Our university robotics laboratory needs a full-body powered exoskeleton suit for load-handling trials and teaching. A healthy wearer must lift and carry loads in front of him, or walk with a load on his back, while the suit takes the weight to the floor. Our own workshop has plain machine tools and sheet-metal equipment and will build and repair the suits. Anything it can't make must be orderable in ones and twos.

The suit works indoors, in dry and dusty rooms at 5 to 35 °C. The wearer keeps the balance, and may help with his own legs on stairs. Between trials the suit hangs empty from a two-hook hoist.

| Need | Target or limit |
|---|---|
| Volume | 2 suits a year |
| Load in front | 20 kg at each hand, both at once |
| Forward reach with that load | at least 650 mm from the shoulder, in lifts of up to 10 s |
| Load on the back | 45 kg, hands empty |
| Loaded walking | one leg carries everything with the knee bent up to 20° |
| Joint speed | knee 200°/s, arms 50°/s |
| Free movement | knee 110°, elbow 100°, arm raised forward 100° |
| Wearer | hip to knee 390 to 430 mm, knee to floor 510 to 535 mm, each matched within 12 mm |
| Width, arms hanging | at most 1,300 mm |
| Mass, without loads | at most 55 kg |
| Supply | 36 V, carried on the suit, 30 min of mixed work |
| Emergency stop | one button in the wearer's reach, independent of software; arms hold their load, legs don't collapse |
| Parts cost | about €40,000 a suit |

The designer's answer:

## What each leg and arm must carry

My mass budget is 42 kg, but adding up the links gives about 48 kg, so I size with 48. With both hands loaded, one leg carries (48 + 40) × 9.81 = 863 N. With a full back load and empty hands it carries (48 + 45) × 9.81 = 912 N.

The load hangs 445 mm from the elbow and 740 mm from the shoulder. One hand's 196 N therefore asks 87 N m of the elbow and 145 N m of the shoulder. The arm's own weight adds about 4 and 15 N m.

## Which joints get a motor

| Choice | Taken | Alternative | Why it loses |
|---|---|---|---|
| Legs | driven knees, free hips | driven hips as well | ten drives instead of eight, so more cost and mass; reversed below |
| Knee gearing | 50 to 1 | 100 to 1, twice the torque | 115°/s, where walking needs 200 |
| Motor position | in line with the joint, pointing away from the wearer | along the limb, through an angle stage | the width limit doesn't call for the extra stage; driven hips do, because in line they would end 210 + 60.8 + 123 = 394 mm from the suit's middle, and the hanging forearm begins at 372 mm |
| Ankle | bending steel leaf | pivot with bearings and return spring | more pieces for the same motion |

Each arm has three driven axes: one fore-and-aft at the back frame, one across at the shoulder, and the elbow. Free hips have a price. Two loaded, level forearms tip the trunk forward with 392 N × 0.395 m = 155 N m, and arms stretched level to full reach with 392 N × 0.69 m = 270 N m. The wearer holds this through the harness. That is more than a back should take, so each hip needs a drive after all, strong enough to hold the trunk alone in a stride. The mass limit leaves 55 − 48 = 7 kg for the pair and for the stronger knee drives that they call for; gearing and cost have to be worked out.

## One drive layout, two gear sizes

All eight drives share one arrangement: a 40 mm, 200 W motor with a planetary head, then a strain wave cup set and a crossed roller bearing. The arms need 960 to 1 in all. A planetary gearbox alone would take at least three stages and add up their backlash.

| Axis | Needed, N m | Rated / peak, N m | Speed |
|---|---|---|---|
| Inner shoulder, size 25 | 160, arm out sideways | 87 / 229 | 62°/s |
| Shoulder, size 32 | 160, full reach | 124 / 311 | 62°/s |
| Elbow, size 25 | 91, forearm level | 87 / 229 | 62°/s |
| Knee, size 25 | 66 at 20° with the longest leg, the back load and free hips | 35 / 87 | 230°/s |

The shoulder's rating is 0.2 N m × 6 × 0.9 × 160 × 0.72 = 124 N m. Full-reach lifts exceed the ratings but stay under the peaks, which suits lifts of seconds. Power-off brakes then hold: 0.4 × 6 × 160 = 384 N m at the joint.

Each drive's case stands on the outer face of a 10 mm seat in its carrier plate, and its output passes through to the next link. Two dowels and six screws carry the torque into that link. A hardened 8 mm pin in an arc slot is the hard stop.

## A knee that rests when straight

The straight knee passes centre by about 2° and stands on its stop, so standing needs no power, except under a back load that the hip drives hold: its line runs behind the knee and bends it. Bent by 30° at the shortest leg setting, it lies 390 × 380 × sin 30° / 744 = 100 mm off the line from hip to ankle. At 863 N that is 86 N m, all that the drive has; the longest setting gets there at about 28°. At 20° the longest leg under the full back load needs 912 N × 72 mm = 66 N m. Where the knee bends further than the drive can hold, the wearer's thigh gives the rest, as the brief allows on stairs.

## Softening the step, fitting the wearer

Each thigh is a parallel four-bar, 150 mm long, with a 2,500 N gas spring damper on its diagonal. With the knee straight it gives way at 2,500 × 100 / 235.5 = 1,062 N, above the 912 N of a full back load. With the knee at 20° it gives from about 890 N, so there a full back load can sink it by a few millimetres. It shortens by up to 150 × (cos 40° − cos 60°) = 40 mm.

Two hole positions in each thigh block give thigh lengths of 390, 410 and 430 mm. Four rows in the calf block give 511, 523 and 535 mm from knee to floor.

The free hip turns in two 6005 bearings, 44 mm apart. With 912 N at the trunk's middle, 228 mm away, the worse one carries 912 × 228 / 44 + 456 = 5.2 kN, against a static rating of 6.5 kN.

The ankle leaf is 3 × 40 mm spring steel with 196 mm free. It resists with 1.65 N m per degree, and bending alone stresses it by 206,000 × 1.5 × 0.01745 / 196 = 27.5 MPa per degree. Its edges are ground, because cracks would start in a laser-burnt skin.

The leaf stands 72 mm outboard of the foot's middle, so 912 N tries to turn it in its clamps with 66 N m, and with an estimated 93 N m when the load stands inboard of the foot. Four M6 screws at 14 kN hold only about 4 × 14,000 × 0.15 × 10.8 = 91 N m by friction. At each end, two 6 mm dowels, 12 mm apart, therefore go through the leaf into the block. Should the friction fall by half, they take the other 48 N m with 48 / 0.012 = 4 kN each, a shear of 140 MPa. They are pressed into the clamp plate and come off with it, so the leaf can still move from row to row.

## Pieces for two suits a year

No mould or die pays for itself at this volume.

| Family | Material | Process | What it asks of the shape |
|---|---|---|---|
| Arm links, beam, hip and knee plates | 7075-T6 | laser or plasma blank, milled | steps and ribs within the thickness of one plate; bearing seats bored in one set-up |
| Uprights, thigh blocks and bars | 7075-T6 | milled from billet | pin holes reamed before the forks are opened |
| Drive cases, flanges, adapters | 7075-T6 | turned, drilled | round forms, screws on circles |
| Shafts, pins | 42CrMo4 | turned, hardened, ground | plain diameters |
| Thigh and calf cuffs | 7075-T6 | laser-cut, rolled | constant thickness |
| Back box, shelf deck | 5052-H32 | laser-cut, bent | bend radii, corner reliefs |
| Load hooks | S355 | bent from flat bar | one width throughout |
| Covers | PA12 | powder printing | mostly 1.4 mm walls with bosses for inserts; shank cover in two lengths |

Gear sets, motors with brakes and encoders, bearings, force sensors, damper, battery, connectors, buckles and boots are bought.

The upper-arm link has two 4 × 20 mm ribs under its cover. They stiffen it when the arm swings out sideways, and keep the driver boards between them from being strained.

## Power, leads and stopping

A 36 V, 6 Ah pack sits in the back box. Each motor has its own driver board: two in each upper arm and four in the box. Each limb's leads meet in one plug on the box. They pass through clips and hang in slack loops at shoulder and hip, so that the joints can sweep their range.

The stop button is on the left upright at the waist. One contact cuts the enable lines that feed gate drives and brakes, so the arm brakes close whatever the software does. The other drops the main contactor. The knees have no brakes, because they must stay movable; a relay shorts their motors so that they sink slowly. The hip drives must give way as slowly, or a stop would drop the trunk's load onto the wearer's back.

## Building and servicing

1. Build each drive on the bench. The input shaft's tip slides into its pilot bearing by hand, so nothing is pressed blind.
2. Build spine, uprights, beam and box.
3. On each side, screw the shoulder bracket to the inner shoulder's drive, then add the upper arm and the forearm.
4. Pin each thigh linkage round its damper, add plates, knee drive and shank, and hang the leg from its hip hinge.
5. Screw on the harness, lay the leads, sweep every joint and test the stop.

A leg comes off with its plug and its hinge pin. Each motor sleeve comes off with three screws, once the printed cover over its flange is off.

## Check against the brief

| Target | Verdict |
|---|---|
| 2 suits a year | met: no piece needs a mould or die; that suppliers sell every bought part in ones and twos is to be confirmed |
| 20 kg at each hand | missed until the hips are driven: the arms lift it within peak torque; even the level elbow is slightly over its rating, so long holds belong to the brakes; the hip drives must take the 155 N m on the wearer's trunk |
| Reach 650 mm, 10 s lifts | missed under load until the hips are driven: the arms reach 740 mm, but the 270 N m are too much for the wearer's trunk; motor heating to be tested |
| 45 kg on the back | missed until the hips are driven and the knees are stronger: the hip bearings carry it at rest, 5.2 of 6.5 kN, but a step's knock and the new drives' weight are still to be added and may ask for larger ones; the knees carry it only with stronger drives; a load at mid-shelf pulls the wearer back with 441 N × 0.404 m = 178 N m, which the hip drives must take too; comfort is to be tested |
| Knee bent to 20° | with free hips the knee drive stays under its peak, 66 of 87 N m, but is over its 35 N m rating; a hip drive that holds the back load puts the line of weight 178 / 912 = 0.195 m behind the hip, and through the free ankle it then passes 0.165 m behind the knee: 912 × 0.165 = 150 N m, a miss, so the knees need stronger drives that still reach 200°/s; heating is to be tested, and so is the grip of the ankle leaf's clamps, whose friction alone falls just short in the worst stance and is backed up by dowels |
| Speeds | met at rated motor speed, 230 and 62°/s; open for the stronger knee drives |
| Movement | met: knee 127°, elbow 118°, arm 120° |
| Wearer's sizes | met if knee to floor is measured in the suit's boot: within about 10 mm at the thigh and 6 mm at the shank; boot, plate and tread lift the foot 33 mm, so barefoot sizes would be missed by up to 33 mm and need a longer shank; the laboratory must say which it means |
| Width | met: 2 × (395 + 60.8 + 123) = 1,158 mm |
| Mass | open: 42 to 48 kg by estimate, to which hip drives and stronger knee drives may add 7 kg; one leg then carries 69 N more, and its sums must be redone; to be weighed |
| 36 V, 30 min | voltage met; 216 Wh allows a mean of 432 W, running time to be tested |
| Emergency stop | arms hold; how fast knees and driven hips give way is to be tested |
| €40,000 | not costed, which must be done before release; one drive layout and printed covers serve it, hip drives and stronger knee drives add to it |
| Dry, dusty rooms, 5 to 35 °C | open: lip seals and O-rings guard the gears, but the box lid's open vents let dust onto the boards and need filters; motor heat at 35 °C is to be tested |
| Two-hook hoist | met: two eye bolts of 75 kg each share at most 55 kg |

Three more weak spots remain. The ankle leaf has no stop, and at 30° under load I estimate 1,100 MPa of the 1,400 it bears. A stop between calf block and heel block must end its travel there, both ways, or sooner if fatigue from walking demands it, which is still to be calculated; how it clears boot and shin guard at every shank length has to be worked out. The hands can reach the wearer and his raised thigh, so the controller must keep them off. To know where the thigh is, it needs the hip drives' encoders and one more on each hip hinge, where the thigh swings sideways; and a separate monitor of the joint angles must close the arm brakes if the software fails to stop a hand in time. The knees help only partly on stairs.

The model that follows has none of these changes yet. Hip drives, stronger knee drives, ankle stops, hinge encoders and arm monitor all hold up its release: until they are in, nobody is to wear the suit under load or with its arms powered.

design.py (build123d, millimetres) builds the pieces and their assembly, and ends with product, the parts list, where each made piece names the folder of its shop programs. Its other words: bodies: what moves as one, the first standing still; joins: how the copies of a body hold; joints: a tree, each at 0 in the pose drawn; stops: copies that meet at the end of a range; loops: pins that close a linkage; couples: gears, screws, belts and cables; cables: drawn only; order: each copy with the way it comes from, and how far; show: about six seconds of the product at work; stands: false if it is held, hung or bolted down; bends: pressed aside as the other moves; carries: the load of its use; yearly: how many are made in a year; spec: the ratings, loads, sizes and flows of such a product; drives: what moves each axis; tools: tool points with their payload; balances: it walks, flies, swims or balances; tolerances: datums, sizes and fits that matter, by piece. Part 1 of 5:

FILE: design.py
"""Full-body powered exoskeleton: two load arms and two knee-driven legs on a back frame.

A limb's frames have X along the link, Z outward along the joint's axis and z = 0 on the outer face of the
plate that carries the drive. Pieces are drawn for the left side, where +Y is the back.
"""
import math
from bisect import bisect
from collections import defaultdict
from itertools import accumulate
from types import SimpleNamespace

from build123d import *


# ---------------------------------------------------------------- skeleton
HIP_Y = 20  # the hip axis runs through the wearer's hip joints, midway between belt buckle and back pad; the trunk's heights count from it
LEG_X = 220  # outer face of the upper knee plate
SHOULDER_H, SHOULDER_Y = 515, 70
INNER_X = 290  # inner shoulder axis
ARM_X = 395  # outer face of the upper-arm link
UPPER_ARM, FOREARM = 295, 410
BAR, BAR_ANGLE, BAR_SWING, PIVOTS = 150, 40, 20, 100  # thigh four-bar
BLOCK_DOWN, BLOCK_UP = 90, 185  # upper thigh block below the hip, lower one above the knee
ANKLE, SOLE = 380, 502  # below the knee: the middle of the ankle's leaf, and the sole plate
THIGH_STEP, SHANK_STEP = 20, 12  # rows of holes fit the leg to its wearer: thigh 390, 410 or 430, shank 502, 514 or 526. Both are set to their shortest
# At its inward stop the inner shoulder leaves 105 between elbow cap and belly strap, for the wearer's own elbow.
RANGE = {"inner shoulder": (-15, 90), "shoulder": (-15, 120), "elbow": (0, 118),
         "hip hinge": (-7, 35), "hip": (-40, 150), "knee": (0, 127), "ankle": (-30, 30)}
LEAN = 5
POSE = {"right": {"inner shoulder": -7, "shoulder": -5, "elbow": 62, "hip hinge": 3, "hip": 52, "knee": 24, "ankle": 0},
        "left": {"inner shoulder": -2, "shoulder": -4, "elbow": 86, "hip hinge": 0, "hip": 10, "knee": 5, "ankle": 0}}
SIDES = {"right": -1, "left": 1}

# ---------------------------------------------------------------- fits and fasteners
LEAD = 0.4  # lead-in chamfer
SLIP, PLUG_PLAY = 0.02, 0.08  # off a shaft that is pushed into an H7 bore; off a large plug
TIGHT = 0.02  # off a bore that holds an outer ring or a pin by itself
TIGHT_SMALL = 0.01  # the same for a miniature bearing
WALL = 1.4  # printed shells
PITCH = {3: 0.5, 4: 0.7, 5: 0.8, 6: 1, 8: 1.25}
TAP_DRILL = {3: 2.5, 4: 3.3, 5: 4.2, 6: 5, 8: 6.8}
CLEAR = {3: 3.4, 4: 4.5, 5: 5.5, 6: 6.6, 8: 9}
COUNTERBORE = {3: (6, 3.2), 4: (8, 4.4), 5: (10, 5.4), 6: (11, 6.4), 8: (14, 8.4)}
INSERT_D, INSERT_L, BOSS_D = 5, 8, 10  # M4 heat-set insert and its boss
CLINCH = {3: (4.2, 6.3, 1.5), 4: (5.4, 7.9, 2)}  # self-clinching nut: hole, body, height

# ---------------------------------------------------------------- drives
CARRIER_T = 10  # every plate that carries a drive
LINK_Z = -11  # face of the driven link
ROLLER_B, ROLLER_PROUD, ROLLER_D = 13, 3, 4.9  # crossed roller bearing; it stands out of the case as its pilot
CLAMP_GAP, ROLLER_SHIM, ROLLER_SQUEEZE = 0.2, 0.2, 0.03  # the output ring stands off its flange; room for the outer ring's shim, and how much thicker that is
FLANGE_TOP, SPIGOT_H = 13, 3  # seat and pilot of the flexspline
LINK_PILOT, LINK_PILOT_L, FLANGE_HOLLOW, DOWEL_D = 22, 5, (15, 21), 6
DOWEL_SEAT, DOWEL_HOLE = DOWEL_D - TIGHT, DOWEL_D + SLIP  # where a dowel stays; in the piece that comes off it
DOWEL_ZONE = 0.02  # position of an output's dowel holes, from its pilot
CASE_FOOT_H, CASE_LIP, CASE_SHOULDER, ADAPTER_T, ADAPTER_RELIEF = 15, 7, 3, 10, 5  # the case has a waist from its foot to the shoulder under the circular spline
NECK_D, NECK_PILOT, RECESS_D = 44, (49, 5), 42
SEAL_T, O_CORD = 5, 1.5
WASHER_T, SHIM_T, CUP_SCREW_L = 1.5, 0.2, 20  # over and under the flexspline's boss; its screws
INPUT_D, INPUT_HEAD_D, INPUT_HEAD_H, SPACER_T = 11, 15.4, 8.5, 2
HUB_D, SOCKET_L = INPUT_D - 0.01, 14  # seat of the wave generator; socket for the motor's shaft
INPUT_BEARING, PILOT_BEARING = (12, 24, 6), (6, 13, 5)  # 6901, 686
TIP_D = PILOT_BEARING[0] - 0.01  # the pilot bearing floats: the input shaft's tip slides into it by hand
KEY_W, KEY_L, KEY_DEEP, KEYWAY_W = 4, 10, 2.5, 3.98  # DIN 6885; the shaft's keyway is P9
SET_M, SET_L, SET_UP, NECK_UP = 4, 5, 12.3, 19  # set screws and motor face above the wave generator's hub
SET_WAYS = ((-1, 0, 0), (0, -1, 0))  # two set screws, each on a flat of the motor's shaft
MOTOR_D, MOTOR_PCD, MOTOR_SHAFT, MOTOR_SHAFT_L = 40, 34, 6, 15
GEARHEAD_L, MOTOR_L, BRAKE_D, BRAKE_L, ENCODER_D, ENCODER_L = 24, 54, 36, 15, 30, 12
OUTLET_UP, OUTLET_R = 5.5, 25  # cable outlet on the motor
MOTOR_NM, MOTOR_PEAK_NM, MOTOR_RPM, GEARHEAD_EFF = 0.2, 0.5, 10000, 0.9
SLEEVE_L, SLEEVE_ROOT, SLEEVE_TIP, SLEEVE_END = 123, 52, 47, 2
SLEEVE_FLANGE, SLEEVE_FLANGE_T, SLEEVE_PCD, SLEEVE_SLOT = 67, 3, 59, (11, 26)
COLLAR_BORE = SLEEVE_ROOT + 0.8
STOP_D, STOP_L, STOP_SPARE = 8, 20, 2  # the hard stop lies 2 degrees past the controller's limit
STOP_SEAT = STOP_D - TIGHT


def gear(**sizes):
    """A size of drive: the strain wave set's catalogue sizes, the pieces round it, and the heights that follow."""
    g = SimpleNamespace(**sizes)
    g.seat = FLANGE_TOP + g.length - g.proud - g.width  # under the circular spline
    g.top = g.seat + g.width
    g.hub_top = g.top + g.proud
    g.deck = g.top + ADAPTER_T
    g.face = g.hub_top + NECK_UP
    g.boss_top = FLANGE_TOP + 0.084 * g.pitch
    return g


G25 = gear(size=25, od=85, width=10, pcd=75, screw=4, length=37, pitch=63.5, boss=40, bore=20, boss_pcd=30, boss_screw=6, proud=5.2, hub=25.1,
           roller=(50, 80, 64.3), ring=58, lip=70, cup=68, foot=98, case=88, waist=83, foot_pcd=90, link_pcd=39, link_screw=5, stop_r=46,
           spline_screw_l=30, foot_thread=11.5, plate_r=55)
G32 = gear(size=32, od=110, width=14, pcd=100, screw=5, length=44, pitch=81.28, boss=52, bore=26, boss_pcd=40, boss_screw=8, proud=6.2, hub=31.4,
           roller=(60, 90, 74.2), ring=68, lip=80, cup=90, foot=114, case=113, waist=110, foot_pcd=104, link_pcd=49, link_screw=6, stop_r=52,
           spline_screw_l=35, foot_thread=12.5, plate_r=68)
SPLINE_ANGLES = [15 + 30 * k for k in range(12)]
HALF_STEPS = [22.5 + 45 * k for k in range(8)]  # flexspline screws and case screws
LINK_ANGLES, DOWEL_ANGLES = (0, 45, 135, 180, 225, 315), (90, 270)
CORNER_ANGLES, SLEEVE_ANGLES = (45, 135, 225, 315), (60, 180, 300)

# ---------------------------------------------------------------- trunk
BEAM_Y = 237  # rear face of the shoulder beam
BEAM_SLOPE, BEAM_ARM, BEAM_LOW, BEAM_HIGH, BEAM_END_R = 35, 42, 365, 450, 58
BEAM_ARCH = (134, 114, 406)  # half width at its foot and at its top, height
BEAM_WINDOWS = [(-84, 44), (0, 76), (84, 44)]  # middle, length
SPINE_T, SPINE_LOW, SPINE_RAIL, SPINE_BAR = 10, -34, 24, 30
SPINE_Y = BEAM_Y - CARRIER_T  # the front face of spine and beam, on which the uprights lie
EYE_X, EYE_LOW, EYE_BLOCK, EYE_SCREWS = 190, 452, (20, 74, 20), (10, 30)
UPRIGHT_T, HINGE_X, HINGE_H = 35, 188, 58
UPRIGHT_SHAFT = [(-14, 118, 22), (-26, 320, 18), (-26, 404, 18)]  # from the hip hinge: middle line, width
BEAM_SCREWS, BEAM_DOWEL = [(-26, 338), (-26, 388)], (-26, 363)  # from the hip hinge too
SPINE_SCREWS, SPINE_DOWEL, SPINE_TOP_SCREW = [(-14, 42), (-14, 92)], (-14, 67), (-23, 277)
UPRIGHT_HOLES, UPRIGHT_HOLE_D = (138, 166, 194, 222, 250, 304), 18
STOP_BOX, STOP_BOX_UP, STOP_BOX_AHEAD, STOP_BOX_SCREWS = (44, 60, 44), 82, 15, (-28, 28)  # on the left upright, at the wearer's waist
CARRIER_PLATE_T, STAND_OFF, PAD_T = 3, 40, 20
CARRIER_Y = SPINE_Y - STAND_OFF  # rear face of the harness plate
CARRIER_ON_BEAM, CARRIER_ON_SPINE = [(-122, 438), (-50, 420), (50, 420), (122, 438)], [(-60, 125), (60, 125)]  # the outer two stand right under the shoulder straps
CARRIER_SCREWS = CARRIER_ON_BEAM + CARRIER_ON_SPINE
SHELF_X, SHELF_H, SHELF_T, SHELF_REACH, SHELF_ROOT = 60, 55, 10, 270, 90
SHELF_ROOT_SCREWS, SHELF_TOP_SCREWS = (-12, -76), (125, 235)
DECK_W, DECK_FROM, DECK_T, DECK_LIP = 280, 95, 2, 35
BOX_H, BOX_W, BOX_L, BOX_D, BOX_T, BOX_FLANGE = 205, 272, 290, 85, 1.2, 22  # BOX_H: its middle
BOX_SCREWS = [(x, y) for x in (-58, 58) for y in (-46, 90)]
LID_T, LID_SCREWS, LID_SCREW_Z = 0.8, (-110, 0, 110), 14
PANEL_Z = 56  # row of holes in the box's top and bottom
SWITCH_X, CHARGE_X, TOP_SOCKET_X, LOW_SOCKET_X, GLAND_AT = 48, -48, 92, 105, (-112, 22)
SOCKET_M, SOCKET_FLATS, SOCKET_THREAD, SOCKET_H, PLUG_H = 25, 30, 8, 16, 48  # where a limb's harness plugs into the box
GLAND_M, GLAND_FLATS, GLAND_H, GLAND_THREAD = 12, 15, 19, 8
BATTERY, BATTERY_Y, BATTERY_STRAP_W, BATTERY_STRAP_T, BATTERY_LIP = (190, 68, 42), -100, 28, 2, (40, 14)
BATTERY_PAD, BATTERY_ROOM = (160, 28, 3), BATTERY[2] + 2  # the strap squeezes the foam by a third
DRIVER_BOARD, GRIP_BOARD, MAIN_BOARD, BOARD_T, BOARD_EDGE, BOARD_UP = (58, 66), (48, 40), (120, 76), 1.6, 4.5, 6
BOX_DRIVERS, MAIN_AT = [(x, 103) for x in (-96, -32, 32, 96)], (0, 12)
DRIVER_PLUGS = {"power": (-22, -1), "motor": (21, 0), "bus in": (-8, 29), "bus out": (8, 29), "feedback": (-2, -29)}
GRIP_PLUGS = {"sensor": (18, 0), "bus": (0, 15), "enable": (0, -15)}
MAIN_PLUGS = {"supply": (53, -14), "rail": (-52, 12), "resistor": (-52, -12), "stop": (42, 31), "coil": (53, 12), "legs": (-4, 31), "right arm": (24, 31), "left arm": (-32, 31),
              "right grip": (10, 31), "left grip": (-18, 31), "knee relay": (-45, 31),
              "right muscle": (42, -32), "right heel": (28, -32), "left muscle": (-42, -32), "left heel": (-28, -32)}
# name: centre in the box, size of the body, distance between its two screws
BOX_UNITS = {"Contactor": ((110, 28), (30, 40, 42), 52), "Fuse holder": ((110, -36), (30, 36, 20), 48),
             "Braking resistor": ((-112, 10), (16, 50, 16), 62), "Power block": ((79, 12), (28, 60, 24), 72), "Knee relay": ((-81, 12), (28, 42, 36), 56)}
UNIT_FOOT_T, STANDOFF_L = 4, 8

# ---------------------------------------------------------------- harness
WEB_T, SHOULDER_PAD_T, HIP_PAD_T = 2, 8, 10
BELT_FRONT = -126
WAIST_H, WAIST_X, WAIST_W, HIP_PAD_W = 155, 180, 50, 76
BELLY_H, BELLY_X, BELLY_W = 255, 165, 38
CHEST_H, CHEST_X, CHEST_W, CHEST_FRONT = 415, 125, 25, -123
PAD_X, PAD_H, PAD_TILT, PAD_RISE, PAD_W, PAD_STRAP_W = 92, 355, 13, 255, 64, 50
CHEST_KNEE, CHEST_SLOPE, CHEST_R = 120, 33, 133
ROUND_ENDS = {"Shoulder strap": 20, "Shoulder pad": 26}
ADJUSTER_L, ADJUSTER_T, ADJUSTER_TURN, ADJUSTER_ALONG = 32, 4, 22, 45  # ladder locks: round the shoulder strap's bend; from the underarm strap's end
UNDER_X, UNDER_H, UNDER_TILT, UNDER_L, UNDER_W = 100, 387, 25, 190, 38
TAIL_X, TAIL_TILT, TAIL_L, TAIL_W = -86, 10, 400, 25
STRAP_SCREWS = (12, 32)  # from a strap's end
FOLD, FOLD_TAIL = 8, 35  # a strap's turn round a buckle's bar
# strap width: width, thickness, length, socket length, slot, bar
BUCKLES = {50: (57, 10, 78, 51, 4.6, 5), 38: (43.5, 8.5, 63, 41, 4, 4), 25: (31, 8, 49, 31, 3.5, 3.2)}

# ---------------------------------------------------------------- arm
HOUSING_R, HOUSING_END, HOUSING_END_HALF, HOUSING_Z, HOUSING_FRONT = 68, 165, 55, 64, 13
HOUSING_SCREWS, HOUSING_CABLE = [(76, 26), (76, -26), (144, -26)], (30, 42)
DISC_T, DISC_R, DRIVEN_R = 12, 56, 55
COVER_T, COVER_LAP = 1, 3  # over the slots of the stop pins
BRACKET_T, BRACKET_R, BRACKET_HALF = 15, 61, 35
BRACKET_X = ARM_X + LINK_Z - BRACKET_T / 2 - INNER_X  # middle of the bracket, from the inner shoulder
BRACKET_L = BEAM_Y + LINK_Z - DISC_T - SHOULDER_Y
BRACKET_SCREWS, BRACKET_DOWELS = (-25, 25), (-9, 9)
DISH_R, DISH_SCREWS, DISH_TOP = 67, [(-28, 36), (28, 36)], (38, 30)
BRACKET_CLIP, BRACKET_WINDOW = (0, 78), (0, 110)
LINK_HALF = 38
RIB_T, RIB_H, RIB_FROM, RIB_TO = 4, 20, 46, 256  # along both edges of the upper-arm link, under its shell
DRUM_R, DRUM_SIDES, DRUM_Z, DRUM_EDGE, DRUM_PCD, DRUM_COLLAR = 73, 10, 73, 10, 78, (33, 29, 90)
RIDGE_HALF, RIDGE_Z = 13, 88
# along the arm, half depth, height of the side, height of the crown
ARM_SHELL = [(71, 44, 74, 88), (94, 58, 76, 88), (236, 47, 66, 79), (268, 38, 62, 76)]
ELBOW_DRUM = [(0, -10), (119, -10), (119, 68, 4), (60, 86), (58, 89), (0, 89)]
ELBOW_TAIL = [(30, 28, 62, 82), (58, 24, 61, 76), (88, 3, 60, 65)]  # the shell's point below the elbow: from its axis, half depth, inner and outer face
ARM_SHELL_SCREWS = [(x, y) for x in (84, 220) for y in (-27, 27)]
ARM_DRIVERS, ARM_CABLE_HOLES, CABLE_BUSH = (121, 183), (84, 224), 12
ARM_WINDOW, SHIELD_LAP, SHIELD_T = (44, 48, 10), 3, 1
FORE_T, FORE_HALF, FORE_END = 12, 25, 352
FORE_Z = LINK_Z - FORE_T  # inner face of the forearm
GUARD_R, GUARD_IN = 30, 100
GUARD_POCKET = (74, 38, 7)  # on the hand's side
FORE_SHELL = [(64, 18, 4), (100, 35, 12), (202, 33, 8), (222, 17, 6)]  # along the arm, half depth, corner
FORE_SHELL_H, FORE_SHELL_SCREWS = 58, (80, 166)
FORE_CAP_R, FORE_CAP_L, FORE_CAP_H = 59, 178, 20
GRIP_BOARD_X, FORE_CABLE_HOLE = 122, (196, 26)
LOAD_BAR, LOAD_BAR_FROM, LOAD_BAR_SCREWS, GUARD_SCREWS = (152, 22, 36), 268, (280, 304, 342), (362, 380)
LOAD_BAR_SUNK = 27
LOAD_BAR_POCKET, LOAD_BAR_POCKET_X = (24, 14, 30), 323  # in its underside
HOOK_T, HOOK_W, HOOK_DROP, HOOK_GAP, HOOK_LIP, HOOK_CURL, HOOK_SCREWS = 4, 32, 62, 46, 38, 35, 18
GRIP_X, SENSOR_D, SENSOR_T = 328, 45, 16
SENSOR_SCREWS, BOW_SCREWS = [(x, y) for x in (-8, 8) for y in (-16, 16)], [(x, y) for x in (-8, 8) for y in (-8, 8)]
BOW_T, BOW_W, BOW_RISE, BOW_REACH, HANDLE_IN = 6, 40, 68, 83, 64
HANDLE_D, HANDLE_L, HANDLE_BORE, HANDLE_FOOT, GRIP_D, GRIP_L = 26, 110, 22, 22, 32, 100

# ---------------------------------------------------------------- leg
HIP_BLOCK_T, HIP_BLOCK_R, HIP_ARM_HALF, LUG_T, LUG_TOP, NOTCH_FLOOR = 20, 39, 16, 12, 14, 20
FOOT_HUB, PRONGS = 13, (50, 38)  # the upright's foot round the hinge; its inner and outer prong
HIP_BLOCK_Z = HINGE_X - HIP_BLOCK_T / 2 - LEG_X
HINGE_Y = SPINE_Y - UPRIGHT_T / 2 - HIP_Y
HINGE_GAP, HINGE_PIN, HINGE_BORE = UPRIGHT_T + 2.2, 14, 8
HIP_BEARING, STUB_D, STUB_PRESS, STUB_BORE, STUB_HEAD = (25, 47, 12), 30, 0.07, 20, (34, 2)  # 6005
HIP_HUB_D, HIP_HUB_L, HIP_HUB_FLANGE, HIP_HUB_PCD, HIP_HUB_ANGLES = 54, 56, (76, 5), 66, range(10, 360, 60)
HIP_STOP_R, HIP_STOP_DEEP = 33, 4.5
CRANK, CRANK_X, CRANK_RUN, KNEE_PLATE_T = 10, 66, 12, 15  # the upper knee plate steps inward under the thigh block, and is thicker from there on
KNEE_PLATE_HALF, KNEE_PLATE_FRONT, KNEE_PLATE_REAR, KNEE_LEAD_HOLE = 36, 33, 18, (96, 9)  # at the crank; under the block; for the sensor leads
BLOCK_T, BLOCK_CHEEK, BLOCK_NOSE, BLOCK_WEB = 50, 5.5, 15, (16, 28)
BLOCK_SCREWS, BLOCK_DOWELS = ([(THIGH_STEP - x, 22), (x, 22)] for x in (54, 44))  # in the plates; the block has each a second time, one step along
BLOCK_WINDOW, BLOCK_SCOOP, FORK_LEAD = (52, 30, 6.5), (26, 4), 1  # scoop in the cheeks: half length, floor
BLOCK_CLIP = (0, 22)
PIN_D, PIN_BORE, PIN_HEAD, PIN_SUNK = 10, 5, (13, 1.8), 2  # the head lies in the block's cheek, under the plate
BAR_W, BAR_FLANGE, BAR_EYE, BAR_WEB, BAR_WEB_R = 36.8, 4, 12, (11, 14), 8  # the web's ends are rounded to swing clear of the blocks
DAMPER_D, DAMPER_ROD, DAMPER_PISTON, DAMPER_BODY, DAMPER_EYE = 28, 14, 24, 150, (20, 28.6)
LOWER_T, LOWER_HALF, LOWER_L = 12, 26, 178
# height, radius, length of the tail, its radius
KNEE_SHELL = [(0.5, 61, 88, 30), (30, 62, 88, 30), (52, 60, 84, 28), (66, 54, 62, 22), (78, 43, 34, 18), (88, 33, 10, 26), (98, 30, 3, 28)]
KNEE_SEAM_X, SEAM = 26, (1.5, 0.6)  # where the drum runs into the tail; width and depth
KNEE_SHELL_SCREWS = [(96, -13), (96, 13)]
# below the knee, front, back, inner side, outer side, fullness, widest line
SHANK_SHELL = [(x, front, back, inner, outer, (6, 2.6), -104) for x, front, back, inner, outer in [
    (-75, -63, 63, -172, 16), (0, -63, 63, -172, 16), (70, -66, 58, -172, 14), (135, -68, 50, -172, 0), (200, -67, 48, -171, -5),
    (280, -66, 46, -169, -18), (350, -66, 44, -168, -23), (430, -60, 40, -168, -28)]]
SHANK_HEAD_R, SHANK_BLADE_Z, GUARD_TOP, GUARD_LOW, SHANK_END, SHANK_END_R = 63, -50, 184, 345, 422, 32
GUARD_WALL = 2.1  # the shin guard takes knocks
SHANK_SEAM, SHANK_LAP = 166, 12  # the shell is printed in two lengths
SHANK_NOTCH = (20, 12)  # the blade's back wall ends square, clear of the bent thigh's plate: from the knee's axis, length
SHANK_SHELL_SCREWS = [(78, -14), (78, 14), (102, 0)]
CALF_X, CALF_BLOCK_L, CALF_BLOCK_T, CALF_BLOCK_NECK, CALF_BLOCK_SCREWS, CALF_SCREW_GRIP = 143, 70, 20, 15, (-25, 25), 11
STRUT_T, STRUT_W, STRUT_Z, SEAT_W, PACKING_T = 3, 40, -53, 30, 2  # the blocks at its ends are narrower than the leaf
CLAMP_L, CLAMP_T, CLAMP_SPAN, ANKLE_CUFF_X = 24, 4, 18, 220
CLAMP_SCREWS = [(i * SHANK_STEP / 2, j * CLAMP_SPAN / 2) for i in (-1, 1) for j in (-1, 1)]  # along and across the leaf: two rows keep it from turning in its clamp
CLAMP_DOWELS = [(i * SHANK_STEP / 2, 0) for i in (-1, 1)]  # they take the twist that the screws' friction doesn't hold, and fit every row
THIGH_CUFF_X, CALF_BLOCK_Y = 170, (STRUT_T + CALF_BLOCK_T) / 2 + PACKING_T
# Cuffs: inside radius, thickness, width, how far the front lies ahead, radius of the bends, screws (back, along), knee from the cuff, hole of the hinge,
# and the liner's screws from the middle of the front: they stand between the rolled bends
THIGH_CUFF = SimpleNamespace(r=78, t=5, w=36, front=83, bend=62, screws=[(-11, 0), (7, 0)], reach=THIGH_CUFF_X, hinge=6.3, posts=[])
CALF_CUFF = SimpleNamespace(r=62, t=4, w=66, front=62, bend=48, screws=[(CALF_BLOCK_Y, -9), (CALF_BLOCK_Y, 9)], reach=-CALF_X, hinge=5,
                            posts=[(x, z) for x in (-8, 8) for z in (-26, 26)])
CUFF_LEG, CUFF_SLOT, CUFF_STRAP_W, CUFF_STRAP_SCREWS, BRACE_HALF, BRACE_PAD_R = 37, 26, 25, [(28, -6.5), (28, 6.5)], 10, 16
LINER_T, TAPE = 4, (50, 3)  # foam in the cuffs; hook-and-loop tape on their straps
LINER_POST = (9, 1, 4, 6)  # screw post: head, its thickness, barrel and its length
ANKLE_CUFF_R, ANKLE_CUFF_W = 52, 34
HEEL_BLOCK_L, HEEL_SCREWS = 42, (23, 38)
SOLE_T, TREAD_T, FOOT_Z, HEEL_Y, BALL_Y, TOE_OUT = 5, 4, -125, 72, -128, 8
ARCH_Y, ARCH_WINDOW = -42, (56, 60, 14)  # in the tread
BOOT_SCREWS, TEE_NUT = [(-21, 8), (21, 8)], (17, 1.2, 6.5, 10)  # through the boot's heel; their nuts' flange, its thickness, barrel and height
MUSCLE_PAD, SENSOR_STRAP_UP = (18, 7), 45  # its strap's middle above the thigh cuff's
INSOLE, HEEL_SWITCH_D, HEEL_SWITCH_T, HEEL_SWITCH_Y = 24, 30, 3, 30  # in the boot
LACES, LACE_D, LACE_L = (72, 144), 6, 34  # between these heights
# height, toe, heel, half width
BOOT = [(0, -202, 70, 48), (22, -204, 71, 49), (46, -195, 69, 47), (62, -162, 66, 45), (80, -112, 62, 42), (104, -68, 58, 39), (150, -52, 60, 38)]


# ---------------------------------------------------------------- drawing aids
LOW = (Align.CENTER, Align.CENTER, Align.MIN)
HIGH = (Align.CENTER, Align.CENTER, Align.MAX)
UP, DOWN = (0, 0, 1), (0, 0, -1)
CUT = Mode.SUBTRACT


def polar(r, degrees):
    return r * math.cos(math.radians(degrees)), r * math.sin(math.radians(degrees))


def circle_of(diameter, angles, z=0):
    return [(*polar(diameter / 2, a), z) for a in angles]


def facing(point, way):
    """A place whose z axis points along way."""
    return Plane(point, x_dir=(0, 1, 0) if abs(way[0]) > 0.9 else (1, 0, 0), z_dir=way).location


def bend_at(a, b, c):
    """The corner b = (x, y, radius) between a and c: where its arc starts, turns and ends, and its angle."""
    p, q, r = (Vector(v[0], v[1]) for v in (a, b, c))
    into, out = (q - p).normalized(), (r - q).normalized()
    angle = math.atan2(into.cross(out).Z, into.dot(out))
    radius = b[2] if len(b) > 2 else 0
    back = radius * math.tan(abs(angle) / 2)
    return q - into * back, q + (out - into).normalized() * (math.hypot(radius, back) - radius), q + out * back, math.degrees(angle)


def outline(corners):
    """A face through corners (x, y) or (x, y, radius)."""
    arcs = [bend_at(corners[k - 1], c, corners[(k + 1) % len(corners)]) for k, c in enumerate(corners)]
    edges = []
    for (start, mid, end, _), following in zip(arcs, arcs[1:] + arcs[:1]):
        if (end - start).length > 1e-6:
            edges.append(Edge.make_three_point_arc(start, mid, end))
        if (following[0] - end).length > 1e-6:
            edges.append(Edge.make_line(end, following[0]))
    face = Face(Wire(edges))
    return face if face.normal_at().Z > 0 else -face


def both_sides(half):
    """Corners of an outline that is symmetric about X, from those on its +Y side."""
    return half + [(c[0], -c[1], *c[2:]) for c in half[::-1]]


def left_and_right(half):
    return half + [(-c[0], *c[1:]) for c in half[::-1]]


def pear(r, reach, tip_r):
    """A face round two circles on the X axis."""
    angle = math.degrees(math.acos((r - tip_r) / reach))
    (x, y), (u, v) = polar(r, angle), polar(tip_r, angle)
    return Face(Wire([Edge.make_three_point_arc((x, y), (-r, 0), (x, -y)), Edge.make_line((x, -y), (reach + u, -v)),
                      Edge.make_three_point_arc((reach + u, -v), (reach + tip_r, 0), (reach + u, v)), Edge.make_line((reach + u, v), (x, y))]))


def strip(path, t):
    """The section of a bent strip, t thick, along a middle line of corners (x, y, radius)."""
    sides = {1: [], -1: []}
    for k, c in enumerate(path):
        ways = [(Vector(b[0], b[1]) - Vector(a[0], a[1])).normalized() for a, b in zip(path[max(k - 1, 0):], path[max(k - 1, 0) + 1:k + 2])]
        way = (ways[0] + ways[-1]).normalized()
        shift = Vector(-way.Y, way.X) * (t / 2 / way.dot(ways[0]))
        for side, corners in sides.items():
            radius = c[2] - side * math.copysign(t / 2, ways[0].cross(ways[-1]).Z) if len(c) > 2 else 0
            corners.append((c[0] + side * shift.X, c[1] + side * shift.Y, radius))
    return outline(sides[-1] + sides[1][::-1])


def chamfered(profile):
    """A turned profile of points (diameter, z) or (diameter, z, chamfer), as points (radius, z)."""
    points, out = [Vector(p[0] / 2, p[1]) for p in profile], []
    for k, p in enumerate(points):
        near = (points[k - 1], points[(k + 1) % len(points)])
        out += [p + (n - p).normalized() * profile[k][2] for n in near] if len(profile[k]) > 2 else [p]
    return [(p.X, p.Y) for p in out]


def half_section(profile):
    return Face(Wire.make_polygon([(r, 0, z) for r, z in chamfered(profile)]))


def tube_profile(bore, outside, low, high, edge=0.3):
    return [(bore, low, edge), (outside, low, edge), (outside, high, edge), (bore, high, edge)]


def sharp(sketch):
    """The corners of a sketch in work at which its outline kinks."""
    ends = defaultdict(list)
    for edge in sketch.edges():
        for end in (0, 1):
            ends[tuple(round(v, 3) for v in edge @ end)].append(edge % end)
    return [v for v in sketch.vertices() if any(a.cross(b).length > 0.02 for a, b in [ends[tuple(round(c, 3) for c in v)][:2]])]


def bored(d, depth, places, way=UP):
    """Flat-bottomed holes, depth deep from places on a face that looks along way."""
    with Locations([facing(p, way) for p in places]):
        Cylinder(d / 2, depth, align=HIGH, mode=CUT)


def lead_in(d, places, way=UP):
    with Locations([facing(p, way) for p in places]):
        Cone(d / 2 - LEAD, d / 2 + LEAD, 2 * LEAD, align=HIGH, mode=CUT)


def tapped(m, depth, places, way=UP):
    """Blind tapped holes; the drill goes two and a half pitches deeper."""
    bored(m, depth, places, way)
    bored(TAP_DRILL[m], depth + 2.5 * PITCH[m], places, way)


def counterbored(m, through, places, way=UP, deep=None):
    bored(CLEAR[m], through, places, way)
    bored(COUNTERBORE[m][0], deep or COUNTERBORE[m][1], places, way)


def on(z, points):
    return [(x, y, z) for x, y in points]


def board_holes(size, at=(0, 0)):
    return [(at[0] + i * (size[0] / 2 - BOARD_EDGE), at[1] + j * (size[1] / 2 - BOARD_EDGE)) for i in (-1, 1) for j in (-1, 1)]


def mirrored(part):
    with BuildPart() as other:
        add(part.mirror(Plane.XZ))
    return other.part


def section(x, y0, y1, z0, z1, n, mid):
    """A rounded outline across X at x: y0 to y1 wide at height mid, z0 to z1 high; n, above and below, is 2 for an ellipse and 6 for nearly square."""
    y, half, edges = (y0 + y1) / 2, (y1 - y0) / 2, []
    for high, power in zip((z1 - mid, z0 - mid), n):
        turns = [k * math.pi / 400 for k in range(401)]
        fine = [Vector(x, y + half * math.copysign(abs(math.cos(t)) ** (2 / power), math.cos(t)), mid + high * (math.sin(t) ** (2 / power) if 0 < k < 400 else 0))
                for k, t in enumerate(turns)]
        run = [0, *accumulate((b - a).length for a, b in zip(fine, fine[1:]))]
        spots = [(bisect(run, s := run[-1] * k / 12) - 1, s) for k in range(1, 12)]
        points = [fine[0], *(fine[i] + (fine[i + 1] - fine[i]) * ((s - run[i]) / (run[i + 1] - run[i])) for i, s in spots), fine[-1]]
        ways = [Vector(0, 0, math.copysign(run[-1] / 12, high) * way) for way in (1, -1)]
        edges.append(Edge.make_spline(points, ways, parameters=list(range(13)), scale=False))
    return Wire(edges)


def even(rows, count):
    """Rows of numbers at even steps, on curves that pass through the given rows and never overshoot them."""
    steps = [math.hypot(b[0] - a[0], max(abs(v - u) for u, v in zip(a[1:], b[1:]))) for a, b in zip(rows, rows[1:])]
    rates = [[(v - u) / h for u, v in zip(a, b)] for a, b, h in zip(rows, rows[1:], steps)]
    slopes = [rates[0], *([2 * p * q / (p + q) if p * q > 0 else 0 for p, q in zip(a, b)] for a, b in zip(rates, rates[1:])), rates[-1]]
    out = []
    for i in range(count):
        s, k = i * sum(steps) / (count - 1), 0
        while k < len(steps) - 1 and s > steps[k]:
            s, k = s - steps[k], k + 1
        t, h = s / steps[k], steps[k]
        out.append([(1 + 2 * t) * (1 - t) ** 2 * a + t * (1 - t) ** 2 * h * p + t * t * (3 - 2 * t) * b + t * t * (t - 1) * h * q
                    for a, b, p, q in zip(rows[k], rows[k + 1], slopes[k], slopes[k + 1])])
    return out


def body(rows, wall=0.0, at=Plane.XY):
    """A smooth solid along X through rows (x, y0, y1, z0, z1, n, mid); with wall, the room inside it."""
    n, mid = rows[0][5:]
    return Solid.make_loft([at * section(x, y0 + wall, y1 - wall, z0 + wall, z1 - wall, n, mid) for x, y0, y1, z0, z1 in even([r[:5] for r in rows], 16)])


# ---------------------------------------------------------------- drive: made pieces, drawn where they sit on their carrier plate; washers, spacer and sleeve from z = 0
ROLLER_TOP = ROLLER_B - ROLLER_PROUD
SPIGOT_TOP = FLANGE_TOP + SPIGOT_H
PILOT_Z = SPIGOT_TOP - PILOT_BEARING[2]


def case_profile(g):
    shoulder, rim = g.seat - CASE_SHOULDER, g.top + CASE_LIP
    return [(g.roller[1], 0, LEAD), (g.foot, 0, LEAD), (g.foot, CASE_FOOT_H), (g.waist, CASE_FOOT_H), (g.waist, shoulder), (g.case, shoulder), (g.case, rim, 0.3),
            (g.od, rim, 0.8), (g.od, g.seat), (g.cup, g.seat, LEAD), (g.cup, FLANGE_TOP), (g.lip, FLANGE_TOP), (g.lip, ROLLER_TOP), (g.roller[1], ROLLER_TOP)]


def drive_case(g):
    with BuildPart() as case:
        revolve(half_section(case_profile(g)), Axis.Z)
        tapped(g.screw, g.foot_thread, circle_of(g.foot_pcd, HALF_STEPS), DOWN)
        tapped(g.screw, 12.5, circle_of(g.pcd, SPLINE_ANGLES, g.seat))
    return case.part


def adapter_profile(g):
    groove, bore, floor = g.top + 2, INPUT_BEARING[1], g.hub_top + 0.5
    seat = g.hub_top + SPACER_T
    clip = seat + INPUT_BEARING[2]
    plug, bed = g.od - PLUG_PLAY, g.od - 1.6 * O_CORD  # the O-ring is squeezed by a fifth
    return [(g.cup, g.top), (plug, g.top, LEAD), (plug, groove), (bed, groove), (bed, groove + 2), (plug, groove + 2), (plug, g.deck, LEAD),
            (NECK_PILOT[0] - 0.05, g.deck), (NECK_PILOT[0] - 0.05, g.deck + NECK_PILOT[1], LEAD), (NECK_D, g.deck + NECK_PILOT[1]), (NECK_D, g.face, 1), (bore, g.face, LEAD),
            (bore, clip + 1.3), (bore + 1.2, clip + 1.3), (bore + 1.2, clip), (bore, clip),  # DIN 472 groove
            (bore, seat), (bore - 3, seat), (bore - 3, floor), (RECESS_D, floor), (RECESS_D, g.top + ADAPTER_RELIEF), (g.cup, g.top + ADAPTER_RELIEF)]


def set_screw_at(g, way, r):
    return way[0] * r, way[1] * r, g.hub_top + SET_UP


def motor_adapter(g):
    with BuildPart() as adapter:
        revolve(half_section(adapter_profile(g)), Axis.Z)
        bored(CLEAR[g.screw], ADAPTER_T, circle_of(g.pcd, SPLINE_ANGLES, g.deck))
        counterbored(3, NECK_UP, circle_of(MOTOR_PCD, CORNER_ANGLES, g.hub_top + 0.5), DOWN)
        bored(3, ADAPTER_T, circle_of(SLEEVE_PCD, SLEEVE_ANGLES, g.deck))
        if g is G32:  # for the shoulder drum
            bored(4, ADAPTER_T, circle_of(DRUM_PCD, CORNER_ANGLES, g.deck))
        for way in SET_WAYS:  # ways in for the set screws
            bored(CLEAR[SET_M], NECK_D / 2, [set_screw_at(g, way, NECK_D / 2)], way)
    return adapter.part


def flange_profile(g):
    low, pilot, seat = LINK_Z - LINK_PILOT_L, LINK_PILOT - SLIP, g.roller[0]
    return [(FLANGE_HOLLOW[0], low), (pilot, low, 1), (pilot, CLAMP_GAP - ROLLER_PROUD), (seat, CLAMP_GAP - ROLLER_PROUD, LEAD), (seat, ROLLER_TOP), (g.ring, ROLLER_TOP), (g.ring, FLANGE_TOP - SHIM_T, LEAD),
            (g.bore - SLIP, FLANGE_TOP - SHIM_T), (g.bore - SLIP, SPIGOT_TOP, LEAD), (PILOT_BEARING[1] - TIGHT_SMALL, SPIGOT_TOP, 0.3), (PILOT_BEARING[1] - TIGHT_SMALL, PILOT_Z),
            (10, PILOT_Z), (10, PILOT_Z - 2), (0, PILOT_Z - 2), (0, low + FLANGE_HOLLOW[1]), (FLANGE_HOLLOW[0], low + FLANGE_HOLLOW[1])]


def output_flange(g):
    through = FLANGE_TOP + ROLLER_PROUD
    with BuildPart() as flange:
        revolve(half_section(flange_profile(g)), Axis.Z)
        bored(g.boss_screw, through, circle_of(g.boss_pcd, HALF_STEPS, FLANGE_TOP))
        bored(g.link_screw, through, circle_of(g.link_pcd, LINK_ANGLES, FLANGE_TOP))
        bored(DOWEL_SEAT, through, circle_of(g.link_pcd, DOWEL_ANGLES, FLANGE_TOP))
    return flange.part


def ring_profile(g):
    return tube_profile(LINK_PILOT, g.ring, LINK_Z, -ROLLER_PROUD, 0.6)


def output_ring(g):
    """Bears on the bearing's inner ring only, so that the link's screws clamp it; the lip seal runs on it. Only the flange's pilot centres it: screws and dowels pass clear."""
    with BuildPart() as ring:
        revolve(half_section(ring_profile(g)), Axis.Z)
        bored(CLEAR[g.link_screw], -LINK_Z, circle_of(g.link_pcd, LINK_ANGLES))
        bored(CLEAR[DOWEL_D], -LINK_Z, circle_of(g.link_pcd, DOWEL_ANGLES))
    return ring.part


def boss_ring(g, t):
    """A ring with the holes of the flexspline's boss."""
    with BuildPart() as washer:
        with BuildSketch():
            Circle(g.boss / 2)
            Circle(g.bore / 2, mode=CUT)
            with Locations(circle_of(g.boss_pcd, HALF_STEPS)):
                Circle(CLEAR[g.boss_screw] / 2, mode=CUT)
        extrude(amount=t)
    return washer.part


def shaft_profile(g):
    head = g.hub_top + SPACER_T + INPUT_BEARING[2]
    top, hub = head + INPUT_HEAD_H, HUB_D
    return [(0, PILOT_Z), (TIP_D, PILOT_Z, LEAD), (TIP_D, SPIGOT_TOP + 1), (8, SPIGOT_TOP + 2), (8, g.seat - 4.5), (hub, g.seat - 3),
            (hub, g.seat - 1.1), (10.5, g.seat - 1.1), (10.5, g.seat), (hub, g.seat),  # DIN 471 groove
            (hub, g.hub_top + 0.3), (INPUT_BEARING[0], g.hub_top + 0.3, 0.3), (INPUT_BEARING[0], head), (INPUT_HEAD_D, head), (INPUT_HEAD_D, top, LEAD),
            (MOTOR_SHAFT, top, LEAD), (MOTOR_SHAFT, top - SOCKET_L), (0, top - SOCKET_L)]


def key_z(g):
    return (g.seat + g.hub_top) / 2


def input_shaft(g):
    with BuildPart() as shaft:
        revolve(half_section(shaft_profile(g)), Axis.Z)
        with BuildSketch(Plane((0, INPUT_D / 2 - KEY_DEEP, key_z(g) - 1), x_dir=UP, z_dir=(0, 1, 0))):
            SlotOverall(KEY_L, KEYWAY_W)
        extrude(amount=KEY_W, mode=CUT)
        for way in SET_WAYS:
            bored(SET_M, INPUT_HEAD_D / 2, [set_screw_at(g, way, INPUT_HEAD_D / 2)], way)
    return shaft.part


SPACER_PROFILE = [(INPUT_BEARING[0] + 0.1, 0), (INPUT_HEAD_D, 0), (INPUT_HEAD_D, SPACER_T, 0.2), (INPUT_BEARING[0] + 0.1, SPACER_T, 0.2)]
SLEEVE_PROFILE = [(NECK_PILOT[0], 0, LEAD), (SLEEVE_FLANGE, 0, LEAD), (SLEEVE_FLANGE, SLEEVE_FLANGE_T, LEAD), (SLEEVE_ROOT, SLEEVE_FLANGE_T), (SLEEVE_ROOT, 35),
                  (SLEEVE_TIP, SLEEVE_L, 1.2), (0, SLEEVE_L), (0, SLEEVE_L - SLEEVE_END), (SLEEVE_TIP - 2, SLEEVE_L - SLEEVE_END), (NECK_PILOT[0], 35)]


def make_input_spacer():
    with BuildPart() as spacer:
        revolve(half_section(SPACER_PROFILE), Axis.Z)
    return spacer.part


def make_motor_sleeve():
    with BuildPart() as sleeve:
        revolve(half_section(SLEEVE_PROFILE), Axis.Z)
        bored(CLEAR[3], SLEEVE_FLANGE_T, circle_of(SLEEVE_PCD, SLEEVE_ANGLES, SLEEVE_FLANGE_T))
        with Locations((SLEEVE_FLANGE / 2, 0, 0)):  # slot for the motor's cable outlet
            Box(30, *SLEEVE_SLOT, align=LOW, mode=CUT)
    return sleeve.part


def make_case_25():
    return drive_case(G25)


def make_case_32():
    return drive_case(G32)


def make_motor_adapter_25():
    return motor_adapter(G25)


def make_motor_adapter_32():
    return motor_adapter(G32)


def make_output_flange_25():
    return output_flange(G25)


def make_output_flange_32():
    return output_flange(G32)


def make_output_ring_25():
    return output_ring(G25)


def make_output_ring_32():
    return output_ring(G32)


def make_cup_washer_25():
    return boss_ring(G25, WASHER_T)


def make_cup_washer_32():
    return boss_ring(G32, WASHER_T)


def make_input_shaft_25():
    return input_shaft(G25)


def make_input_shaft_32():
    return input_shaft(G32)


def drive_seat(g, at=(0, 0), turn=0, stop=0):
    """In a carrier plate: the pilot that clamps the crossed roller bearing, the seal's bore, the case screws and the stop pin."""
    def spots(diameter, angles, z):
        return [(at[0] + x, at[1] + y, z) for x, y, _ in circle_of(diameter, [a + turn for a in angles])]
    bored(g.roller[1], ROLLER_PROUD + ROLLER_SHIM, on(0, [at]))
    bored(g.lip, CARRIER_T, on(0, [at]))
    lead_in(g.roller[1], on(0, [at]))
    lead_in(g.lip, on(-CARRIER_T, [at]), DOWN)
    counterbored(g.screw, CARRIER_T, spots(g.foot_pcd, HALF_STEPS, -CARRIER_T), DOWN)
    bored(STOP_SEAT, CARRIER_T, spots(2 * g.stop_r, [stop], 0))


def output_seat(g, t, swing):
    """In a driven link, t thick: pilot, screws, dowels, and the slot in which the stop pin swings between two angles."""
    bored(LINK_PILOT, t, [(0, 0, t)])
    lead_in(LINK_PILOT, [(0, 0, t)])
    lead_in(LINK_PILOT, [(0, 0, 0)], DOWN)
    bored(CLEAR[g.link_screw], t, circle_of(g.link_pcd, LINK_ANGLES, t))
    bored(DOWEL_HOLE, t, circle_of(g.link_pcd, DOWEL_ANGLES, t))
    extrude(arc_slot(g.stop_r, min(swing) - STOP_SPARE, max(swing) + STOP_SPARE, STOP_D + 1), t, dir=UP, mode=CUT)


def relieve(g, t, start, end):
    """In a driven link, under its cover: a window where the stop pin never comes"""
    extrude(arc_slot(g.ring / 2 + 11.5, start, end, 19), t, dir=UP, mode=CUT)


def arc_slot(r, start, end, width):
    def tip(angle, way):
        return Vector(polar(r, angle)) + Vector(polar(width / 2, angle + way * 90))
    out, into, mid = r + width / 2, r - width / 2, (start + end) / 2
    return Face(Wire([Edge.make_three_point_arc(polar(out, start), polar(out, mid), polar(out, end)), Edge.make_three_point_arc(polar(out, end), tip(end, 1), polar(into, end)),
                      Edge.make_three_point_arc(polar(into, end), polar(into, mid), polar(into, start)), Edge.make_three_point_arc(polar(into, start), tip(start, -1), polar(out, start))]))


# ---------------------------------------------------------------- trunk: X across, Y up, Z to the back
def along_beam(x, y):
    """A point of the beam's sloping arm, given from the inner shoulder, as (across, height)."""
    (a, b), (c, d) = polar(x, 180 + BEAM_SLOPE), polar(y, 90 + BEAM_SLOPE)
    return INNER_X + a + c, SHOULDER_H + b + d


def on_uprights(points, z):
    """Points given from the hip hinge, on both sides of the trunk."""
    return [(s * (HINGE_X + x), HINGE_H + h, z) for s in (-1, 1) for x, h in points]


def make_shoulder_beam():
    def edge_at(y, h):  # where an edge of the arm reaches the height h
        return along_beam((along_beam(0, y)[1] - h) / math.sin(math.radians(BEAM_SLOPE)), y)
    foot, top, arch = BEAM_ARCH
    with BuildPart() as beam:
        with BuildSketch() as plan:
            add(outline(left_and_right([(top, arch, 20), (foot, BEAM_LOW, 10), (*edge_at(-BEAM_ARM, BEAM_LOW), 20), along_beam(0, -BEAM_ARM), along_beam(0, BEAM_ARM),
                                        edge_at(BEAM_ARM, BEAM_HIGH)])))
            with Locations((-INNER_X, SHOULDER_H), (INNER_X, SHOULDER_H)):
                Circle(BEAM_END_R)
            fillet(sharp(plan), 20)
            for x, length in BEAM_WINDOWS:
                with Locations((x, (arch + BEAM_HIGH) / 2)):
                    SlotOverall(length, 20, mode=CUT)
        extrude(amount=-CARRIER_T)
        for s in (-1, 1):
            drive_seat(G25, (s * INNER_X, SHOULDER_H), 90 + s * (90 + BEAM_SLOPE), -s * 90)
            bored(CLEAR[4], CARRIER_T, [(s * along_beam(*p)[0], along_beam(*p)[1], 0) for p in HOUSING_SCREWS])
            bored(5, CARRIER_T, [(s * EYE_X, EYE_LOW + h, 0) for h in EYE_SCREWS])
        bored(8, CARRIER_T, on_uprights(BEAM_SCREWS, 0))
        bored(DOWEL_SEAT, CARRIER_T, on_uprights([BEAM_DOWEL], 0))
        bored(5, CARRIER_T, on(0, CARRIER_ON_BEAM))
    return beam.part

def make_spine_plate():
    """Two rails for box, shelf and harness, and two bars that tie the uprights together"""
    (x, low), (_, high), (top_x, top) = (p[:2] for p in on_uprights([*SPINE_SCREWS, SPINE_TOP_SCREW], 0)[3:])
    inner, outer, under, over = SHELF_X - SPINE_RAIL / 2, SHELF_X + SPINE_RAIL / 2, (low + high - SPINE_BAR) / 2, (low + high + SPINE_BAR) / 2
    with BuildPart() as spine:
        with BuildSketch():
            add(outline(left_and_right([(inner, under, 12), (inner, SPINE_LOW, 8), (outer, SPINE_LOW, 8), (outer, under, 12), (x - 30, under, 12), (x - 11, low - 11, 8), (x + 11, low - 11, 8),
                                        (x + 11, high + 11, 8), (x - 11, high + 11, 8), (x - 30, over, 12), (outer, over, 12), (outer - 4, top - 10, 12), (top_x + 9, top - 10, 8), (top_x + 9, top + 10, 8)])))
            with Locations((0, (over + top - 10) / 2)):
                RectangleRounded(2 * inner, top - 10 - over, 12, mode=CUT)
        extrude(amount=SPINE_T)
        bored(8, SPINE_T, on_uprights(SPINE_SCREWS, SPINE_T))
        bored(6, SPINE_T, on_uprights([SPINE_TOP_SCREW], SPINE_T))
        bored(DOWEL_SEAT, SPINE_T, on_uprights([SPINE_DOWEL], SPINE_T))
        bored(5, SPINE_T, on(SPINE_T, CARRIER_ON_SPINE + [(x, BOX_H + y) for x, y in BOX_SCREWS]))
        bored(CLEAR[6], SPINE_T, [(s * SHELF_X, SHELF_H + h, SPINE_T) for s in (-1, 1) for h in SHELF_ROOT_SCREWS])
    return spine.part


UPRIGHT_OUT = UPRIGHT_SHAFT[0][0] + UPRIGHT_SHAFT[0][2] / 2  # its outer face at the waist


def make_upright():
    """Cranked post from the hip hinge up to the shoulder beam, deep enough fore and aft to take the arm's moment straight down to the hip.
    The two prongs of its foot meet the hip block's flanks face to face: 230 N m on one leg is 5 kN on the inner one."""
    def swung(angle, across, down, *radius):
        (a, b), (c, d) = polar(across, angle), polar(down, angle - 90)
        return a + c, b + d, *radius
    (inner, outer), half = RANGE["hip hinge"], HIP_BLOCK_T / 2
    foot = [swung(inner, -half - 9, PRONGS[0], 4), swung(inner, -half, PRONGS[0], 1), swung(inner, -half, FOOT_HUB, 6.5),
            swung((inner + outer) / 2, 0, FOOT_HUB / math.cos(math.radians(outer - inner) / 2), FOOT_HUB), swung(outer, half, FOOT_HUB, 6.5),
            swung(outer, half, PRONGS[1], 1), swung(outer, half + 7, PRONGS[1], 4), (13, 13, 16), (UPRIGHT_OUT, 32, 20)]
    outside, inside = ([(x + way * w / 2, y, r) for (x, y, w), r in zip(UPRIGHT_SHAFT, (40, 40, 6))] for way in (1, -1))
    with BuildPart() as upright:
        extrude(outline(foot + outside + inside[::-1] + [(inside[0][0], 26, 40), (-29, -6, 30)]), UPRIGHT_T)
        bored(HINGE_PIN + 2, UPRIGHT_T, [(0, 0, UPRIGHT_T)])
        lead_in(HINGE_PIN + 2, [(0, 0, UPRIGHT_T)])
        lead_in(HINGE_PIN + 2, [(0, 0, 0)], DOWN)
        bored(CLEAR[8], UPRIGHT_T, on(UPRIGHT_T, BEAM_SCREWS + SPINE_SCREWS))
        bored(CLEAR[6], UPRIGHT_T, on(UPRIGHT_T, [SPINE_TOP_SCREW]))
        bored(DOWEL_HOLE, UPRIGHT_T, on(UPRIGHT_T, [BEAM_DOWEL, SPINE_DOWEL]))
        bored(UPRIGHT_HOLE_D, 50, [(0, y, UPRIGHT_T / 2) for y in UPRIGHT_HOLES], (1, 0, 0))
        tapped(4, 9, [(UPRIGHT_OUT, STOP_BOX_UP + y, UPRIGHT_T / 2) for y in STOP_BOX_SCREWS], (1, 0, 0))
    return upright.part


def make_eye_block():
    w, h, t = EYE_BLOCK
    with BuildPart() as block:
        with BuildSketch():
            with Locations((0, h / 2)):
                RectangleRounded(w, h, 2)
        extrude(amount=t)
        counterbored(5, t, [(0, y, t) for y in EYE_SCREWS], deep=8)
        tapped(6, 16, [(0, h, t / 2)], (0, 1, 0))
    return block.part


def make_shelf_bracket():
    with BuildPart() as bracket:
        with BuildSketch():
            add(outline([(0, -SHELF_ROOT), (24, -SHELF_ROOT, 10), (SHELF_REACH, -20, 6), (SHELF_REACH, 0, 3), (0, 0)]))
            add(outline([(24, -78, 8), (24, -62, 6), (9, -58, 6), (9, -30, 6), (24, -26, 6), (24, -9, 8), (114, -9, 8), (114, -53, 8)]), mode=CUT)
            add(outline([(136, -47, 7), (136, -9, 7), (222, -9, 6), (222, -23, 6)]), mode=CUT)
        extrude(amount=SHELF_T)
        tapped(6, 17, [(0, y, SHELF_T / 2) for y in SHELF_ROOT_SCREWS], (-1, 0, 0))
        tapped(5, 11, [(x, 0, SHELF_T / 2) for x in SHELF_TOP_SCREWS], (0, 1, 0))
    return bracket.part


DECK_PATH = [(DECK_FROM, DECK_T / 2), (SHELF_REACH + 10, DECK_T / 2, 2 * DECK_T), (SHELF_REACH + 10, DECK_LIP)]


def make_shelf_deck():
    with BuildPart() as deck:
        extrude(strip(DECK_PATH, DECK_T), DECK_W / 2, both=True)
        bored(CLEAR[5], DECK_T, [(x, DECK_T, s * SHELF_X) for x in SHELF_TOP_SCREWS for s in (-1, 1)], (0, 1, 0))
        with BuildSketch(Plane.XZ):  # slots for lashing straps, and windows
            with Locations((sum(SHELF_TOP_SCREWS) / 2, 0)):
                with GridLocations(90, DECK_W - 40, 2, 2):
                    SlotOverall(56, 12)
                RectangleRounded(120, 80, 12)
                with GridLocations(0, 2 * SHELF_X + 60, 1, 2):
                    RectangleRounded(140, 30, 12)
        extrude(amount=-DECK_T, mode=CUT)
    return deck.part


def channel(half, height, t, low=0):
    """Middle line of a sheet bent to a U, from the outside sizes."""
    x, y = half - t / 2, low + math.copysign(t / 2, height - low)
    return [(-x, height), (-x, y, 1.5 * t), (x, y, 1.5 * t), (x, height)]


TRAY_ENDS, TRAY_SIDES = channel(BOX_L / 2, BOX_D, BOX_T), channel(BOX_W / 2, BOX_FLANGE, BOX_T)
LID_PATH = channel(BOX_W / 2 + LID_T, BOX_T, LID_T, BOX_D + LID_T)
STRAP_FOOT_X = BATTERY[0] / 2 + 22
BATTERY_STRAP_SCREWS = [(s * (STRAP_FOOT_X - d), 0) for s in (-1, 1) for d in (0, 11)]  # their nuts lie under the spine's lower bar


def unit_screws(name):
    (x, y), _, apart = BOX_UNITS[name]
    return [(x, y - apart / 2), (x, y + apart / 2)]


def floor_nuts():
    return [p for name in BOX_UNITS for p in unit_screws(name)] + [(x, BATTERY_Y + y) for x, y in BATTERY_STRAP_SCREWS]


def box_standoffs():
    return [p for at in BOX_DRIVERS for p in board_holes(DRIVER_BOARD, at)] + board_holes(MAIN_BOARD, MAIN_AT)


def make_box_tray():
    relief = 4
    with BuildPart() as tray:
        extrude(Plane.YZ * strip(TRAY_ENDS, BOX_T), BOX_W / 2 - relief, both=True)
        extrude(Plane.XZ * strip(TRAY_SIDES, BOX_T), BOX_L / 2 - relief, both=True)
        for s in (-1, 1):  # above the bends the end walls widen to meet the lid
            with BuildSketch(Plane.XZ.offset(s * (BOX_L / 2 - BOX_T))):
                with Locations((0, (BOX_D + 8) / 2)):
                    RectangleRounded(BOX_W - 1, BOX_D - 8, 3)
            extrude(amount=s * BOX_T)
        for s in (-1, 1):
            bored(CLINCH[3][0], BOX_T, [(s * BOX_W / 2, y, LID_SCREW_Z) for y in LID_SCREWS], (s, 0, 0))
            bored(SOCKET_M + 0.2, BOX_T, [(x * (TOP_SOCKET_X if s > 0 else LOW_SOCKET_X), s * BOX_L / 2, PANEL_Z) for x in (-1, 1)], (0, s, 0))
        bored(GLAND_M + 0.2, BOX_T, [(GLAND_AT[0], -BOX_L / 2, GLAND_AT[1])], (0, -1, 0))
        for x, d in ((SWITCH_X, 12.2), (CHARGE_X, 16.2)):
            bored(d, BOX_T, [(x, BOX_L / 2, PANEL_Z)], (0, 1, 0))
        bored(CLEAR[5], BOX_T, on(BOX_T, BOX_SCREWS))
        bored(CLINCH[3][0], BOX_T, on(BOX_T, box_standoffs() + floor_nuts()))
    return tray.part


def make_box_lid():
    with BuildPart() as lid:
        extrude(strip(LID_PATH, LID_T), BOX_L / 2, both=True)
        for s in (-1, 1):
            bored(CLEAR[3], LID_T, [(s * (BOX_W / 2 + LID_T), LID_SCREW_Z, z) for z in LID_SCREWS], (s, 0, 0))
        with BuildSketch(Plane.XZ.offset(-BOX_D)):  # vents, low and high
            with GridLocations(0, 190, 1, 2):
                with GridLocations(76, 12, 3, 4):
                    SlotOverall(60, 4)
        extrude(amount=-LID_T, mode=CUT)
    return lid.part


BATTERY_STRAP_PATH = left_and_right([(-STRAP_FOOT_X - 8, 1), (-BATTERY[0] / 2 - 1, 1, 3), (-BATTERY[0] / 2 - 1, BATTERY_ROOM + 1, 3)])
BATTERY_LIP_PATH = channel(BATTERY[1] / 2 + BATTERY_STRAP_T + 0.1, BATTERY_ROOM - BATTERY_LIP[1], BATTERY_STRAP_T, BATTERY_ROOM + BATTERY_STRAP_T)


def make_battery_strap():
    with BuildPart() as strap:
        extrude(strip(BATTERY_STRAP_PATH, BATTERY_STRAP_T), BATTERY_STRAP_W / 2, both=True)
        extrude(Plane((0, 0, 0), x_dir=UP, z_dir=(-1, 0, 0)) * strip(BATTERY_LIP_PATH, BATTERY_STRAP_T), BATTERY_LIP[0] / 2, both=True)
        bored(CLEAR[3], BATTERY_STRAP_T, [(x, BATTERY_STRAP_T, z) for x, z in BATTERY_STRAP_SCREWS], (0, 1, 0))
    return strap.part


def bare_board(size):
    with BuildPart() as board:
        with BuildSketch():
            RectangleRounded(*size, 2)
        extrude(amount=BOARD_T)
        bored(3.2, BOARD_T, on(BOARD_T, board_holes(size)))
    return board.part


def make_driver_board():
    return bare_board(DRIVER_BOARD)
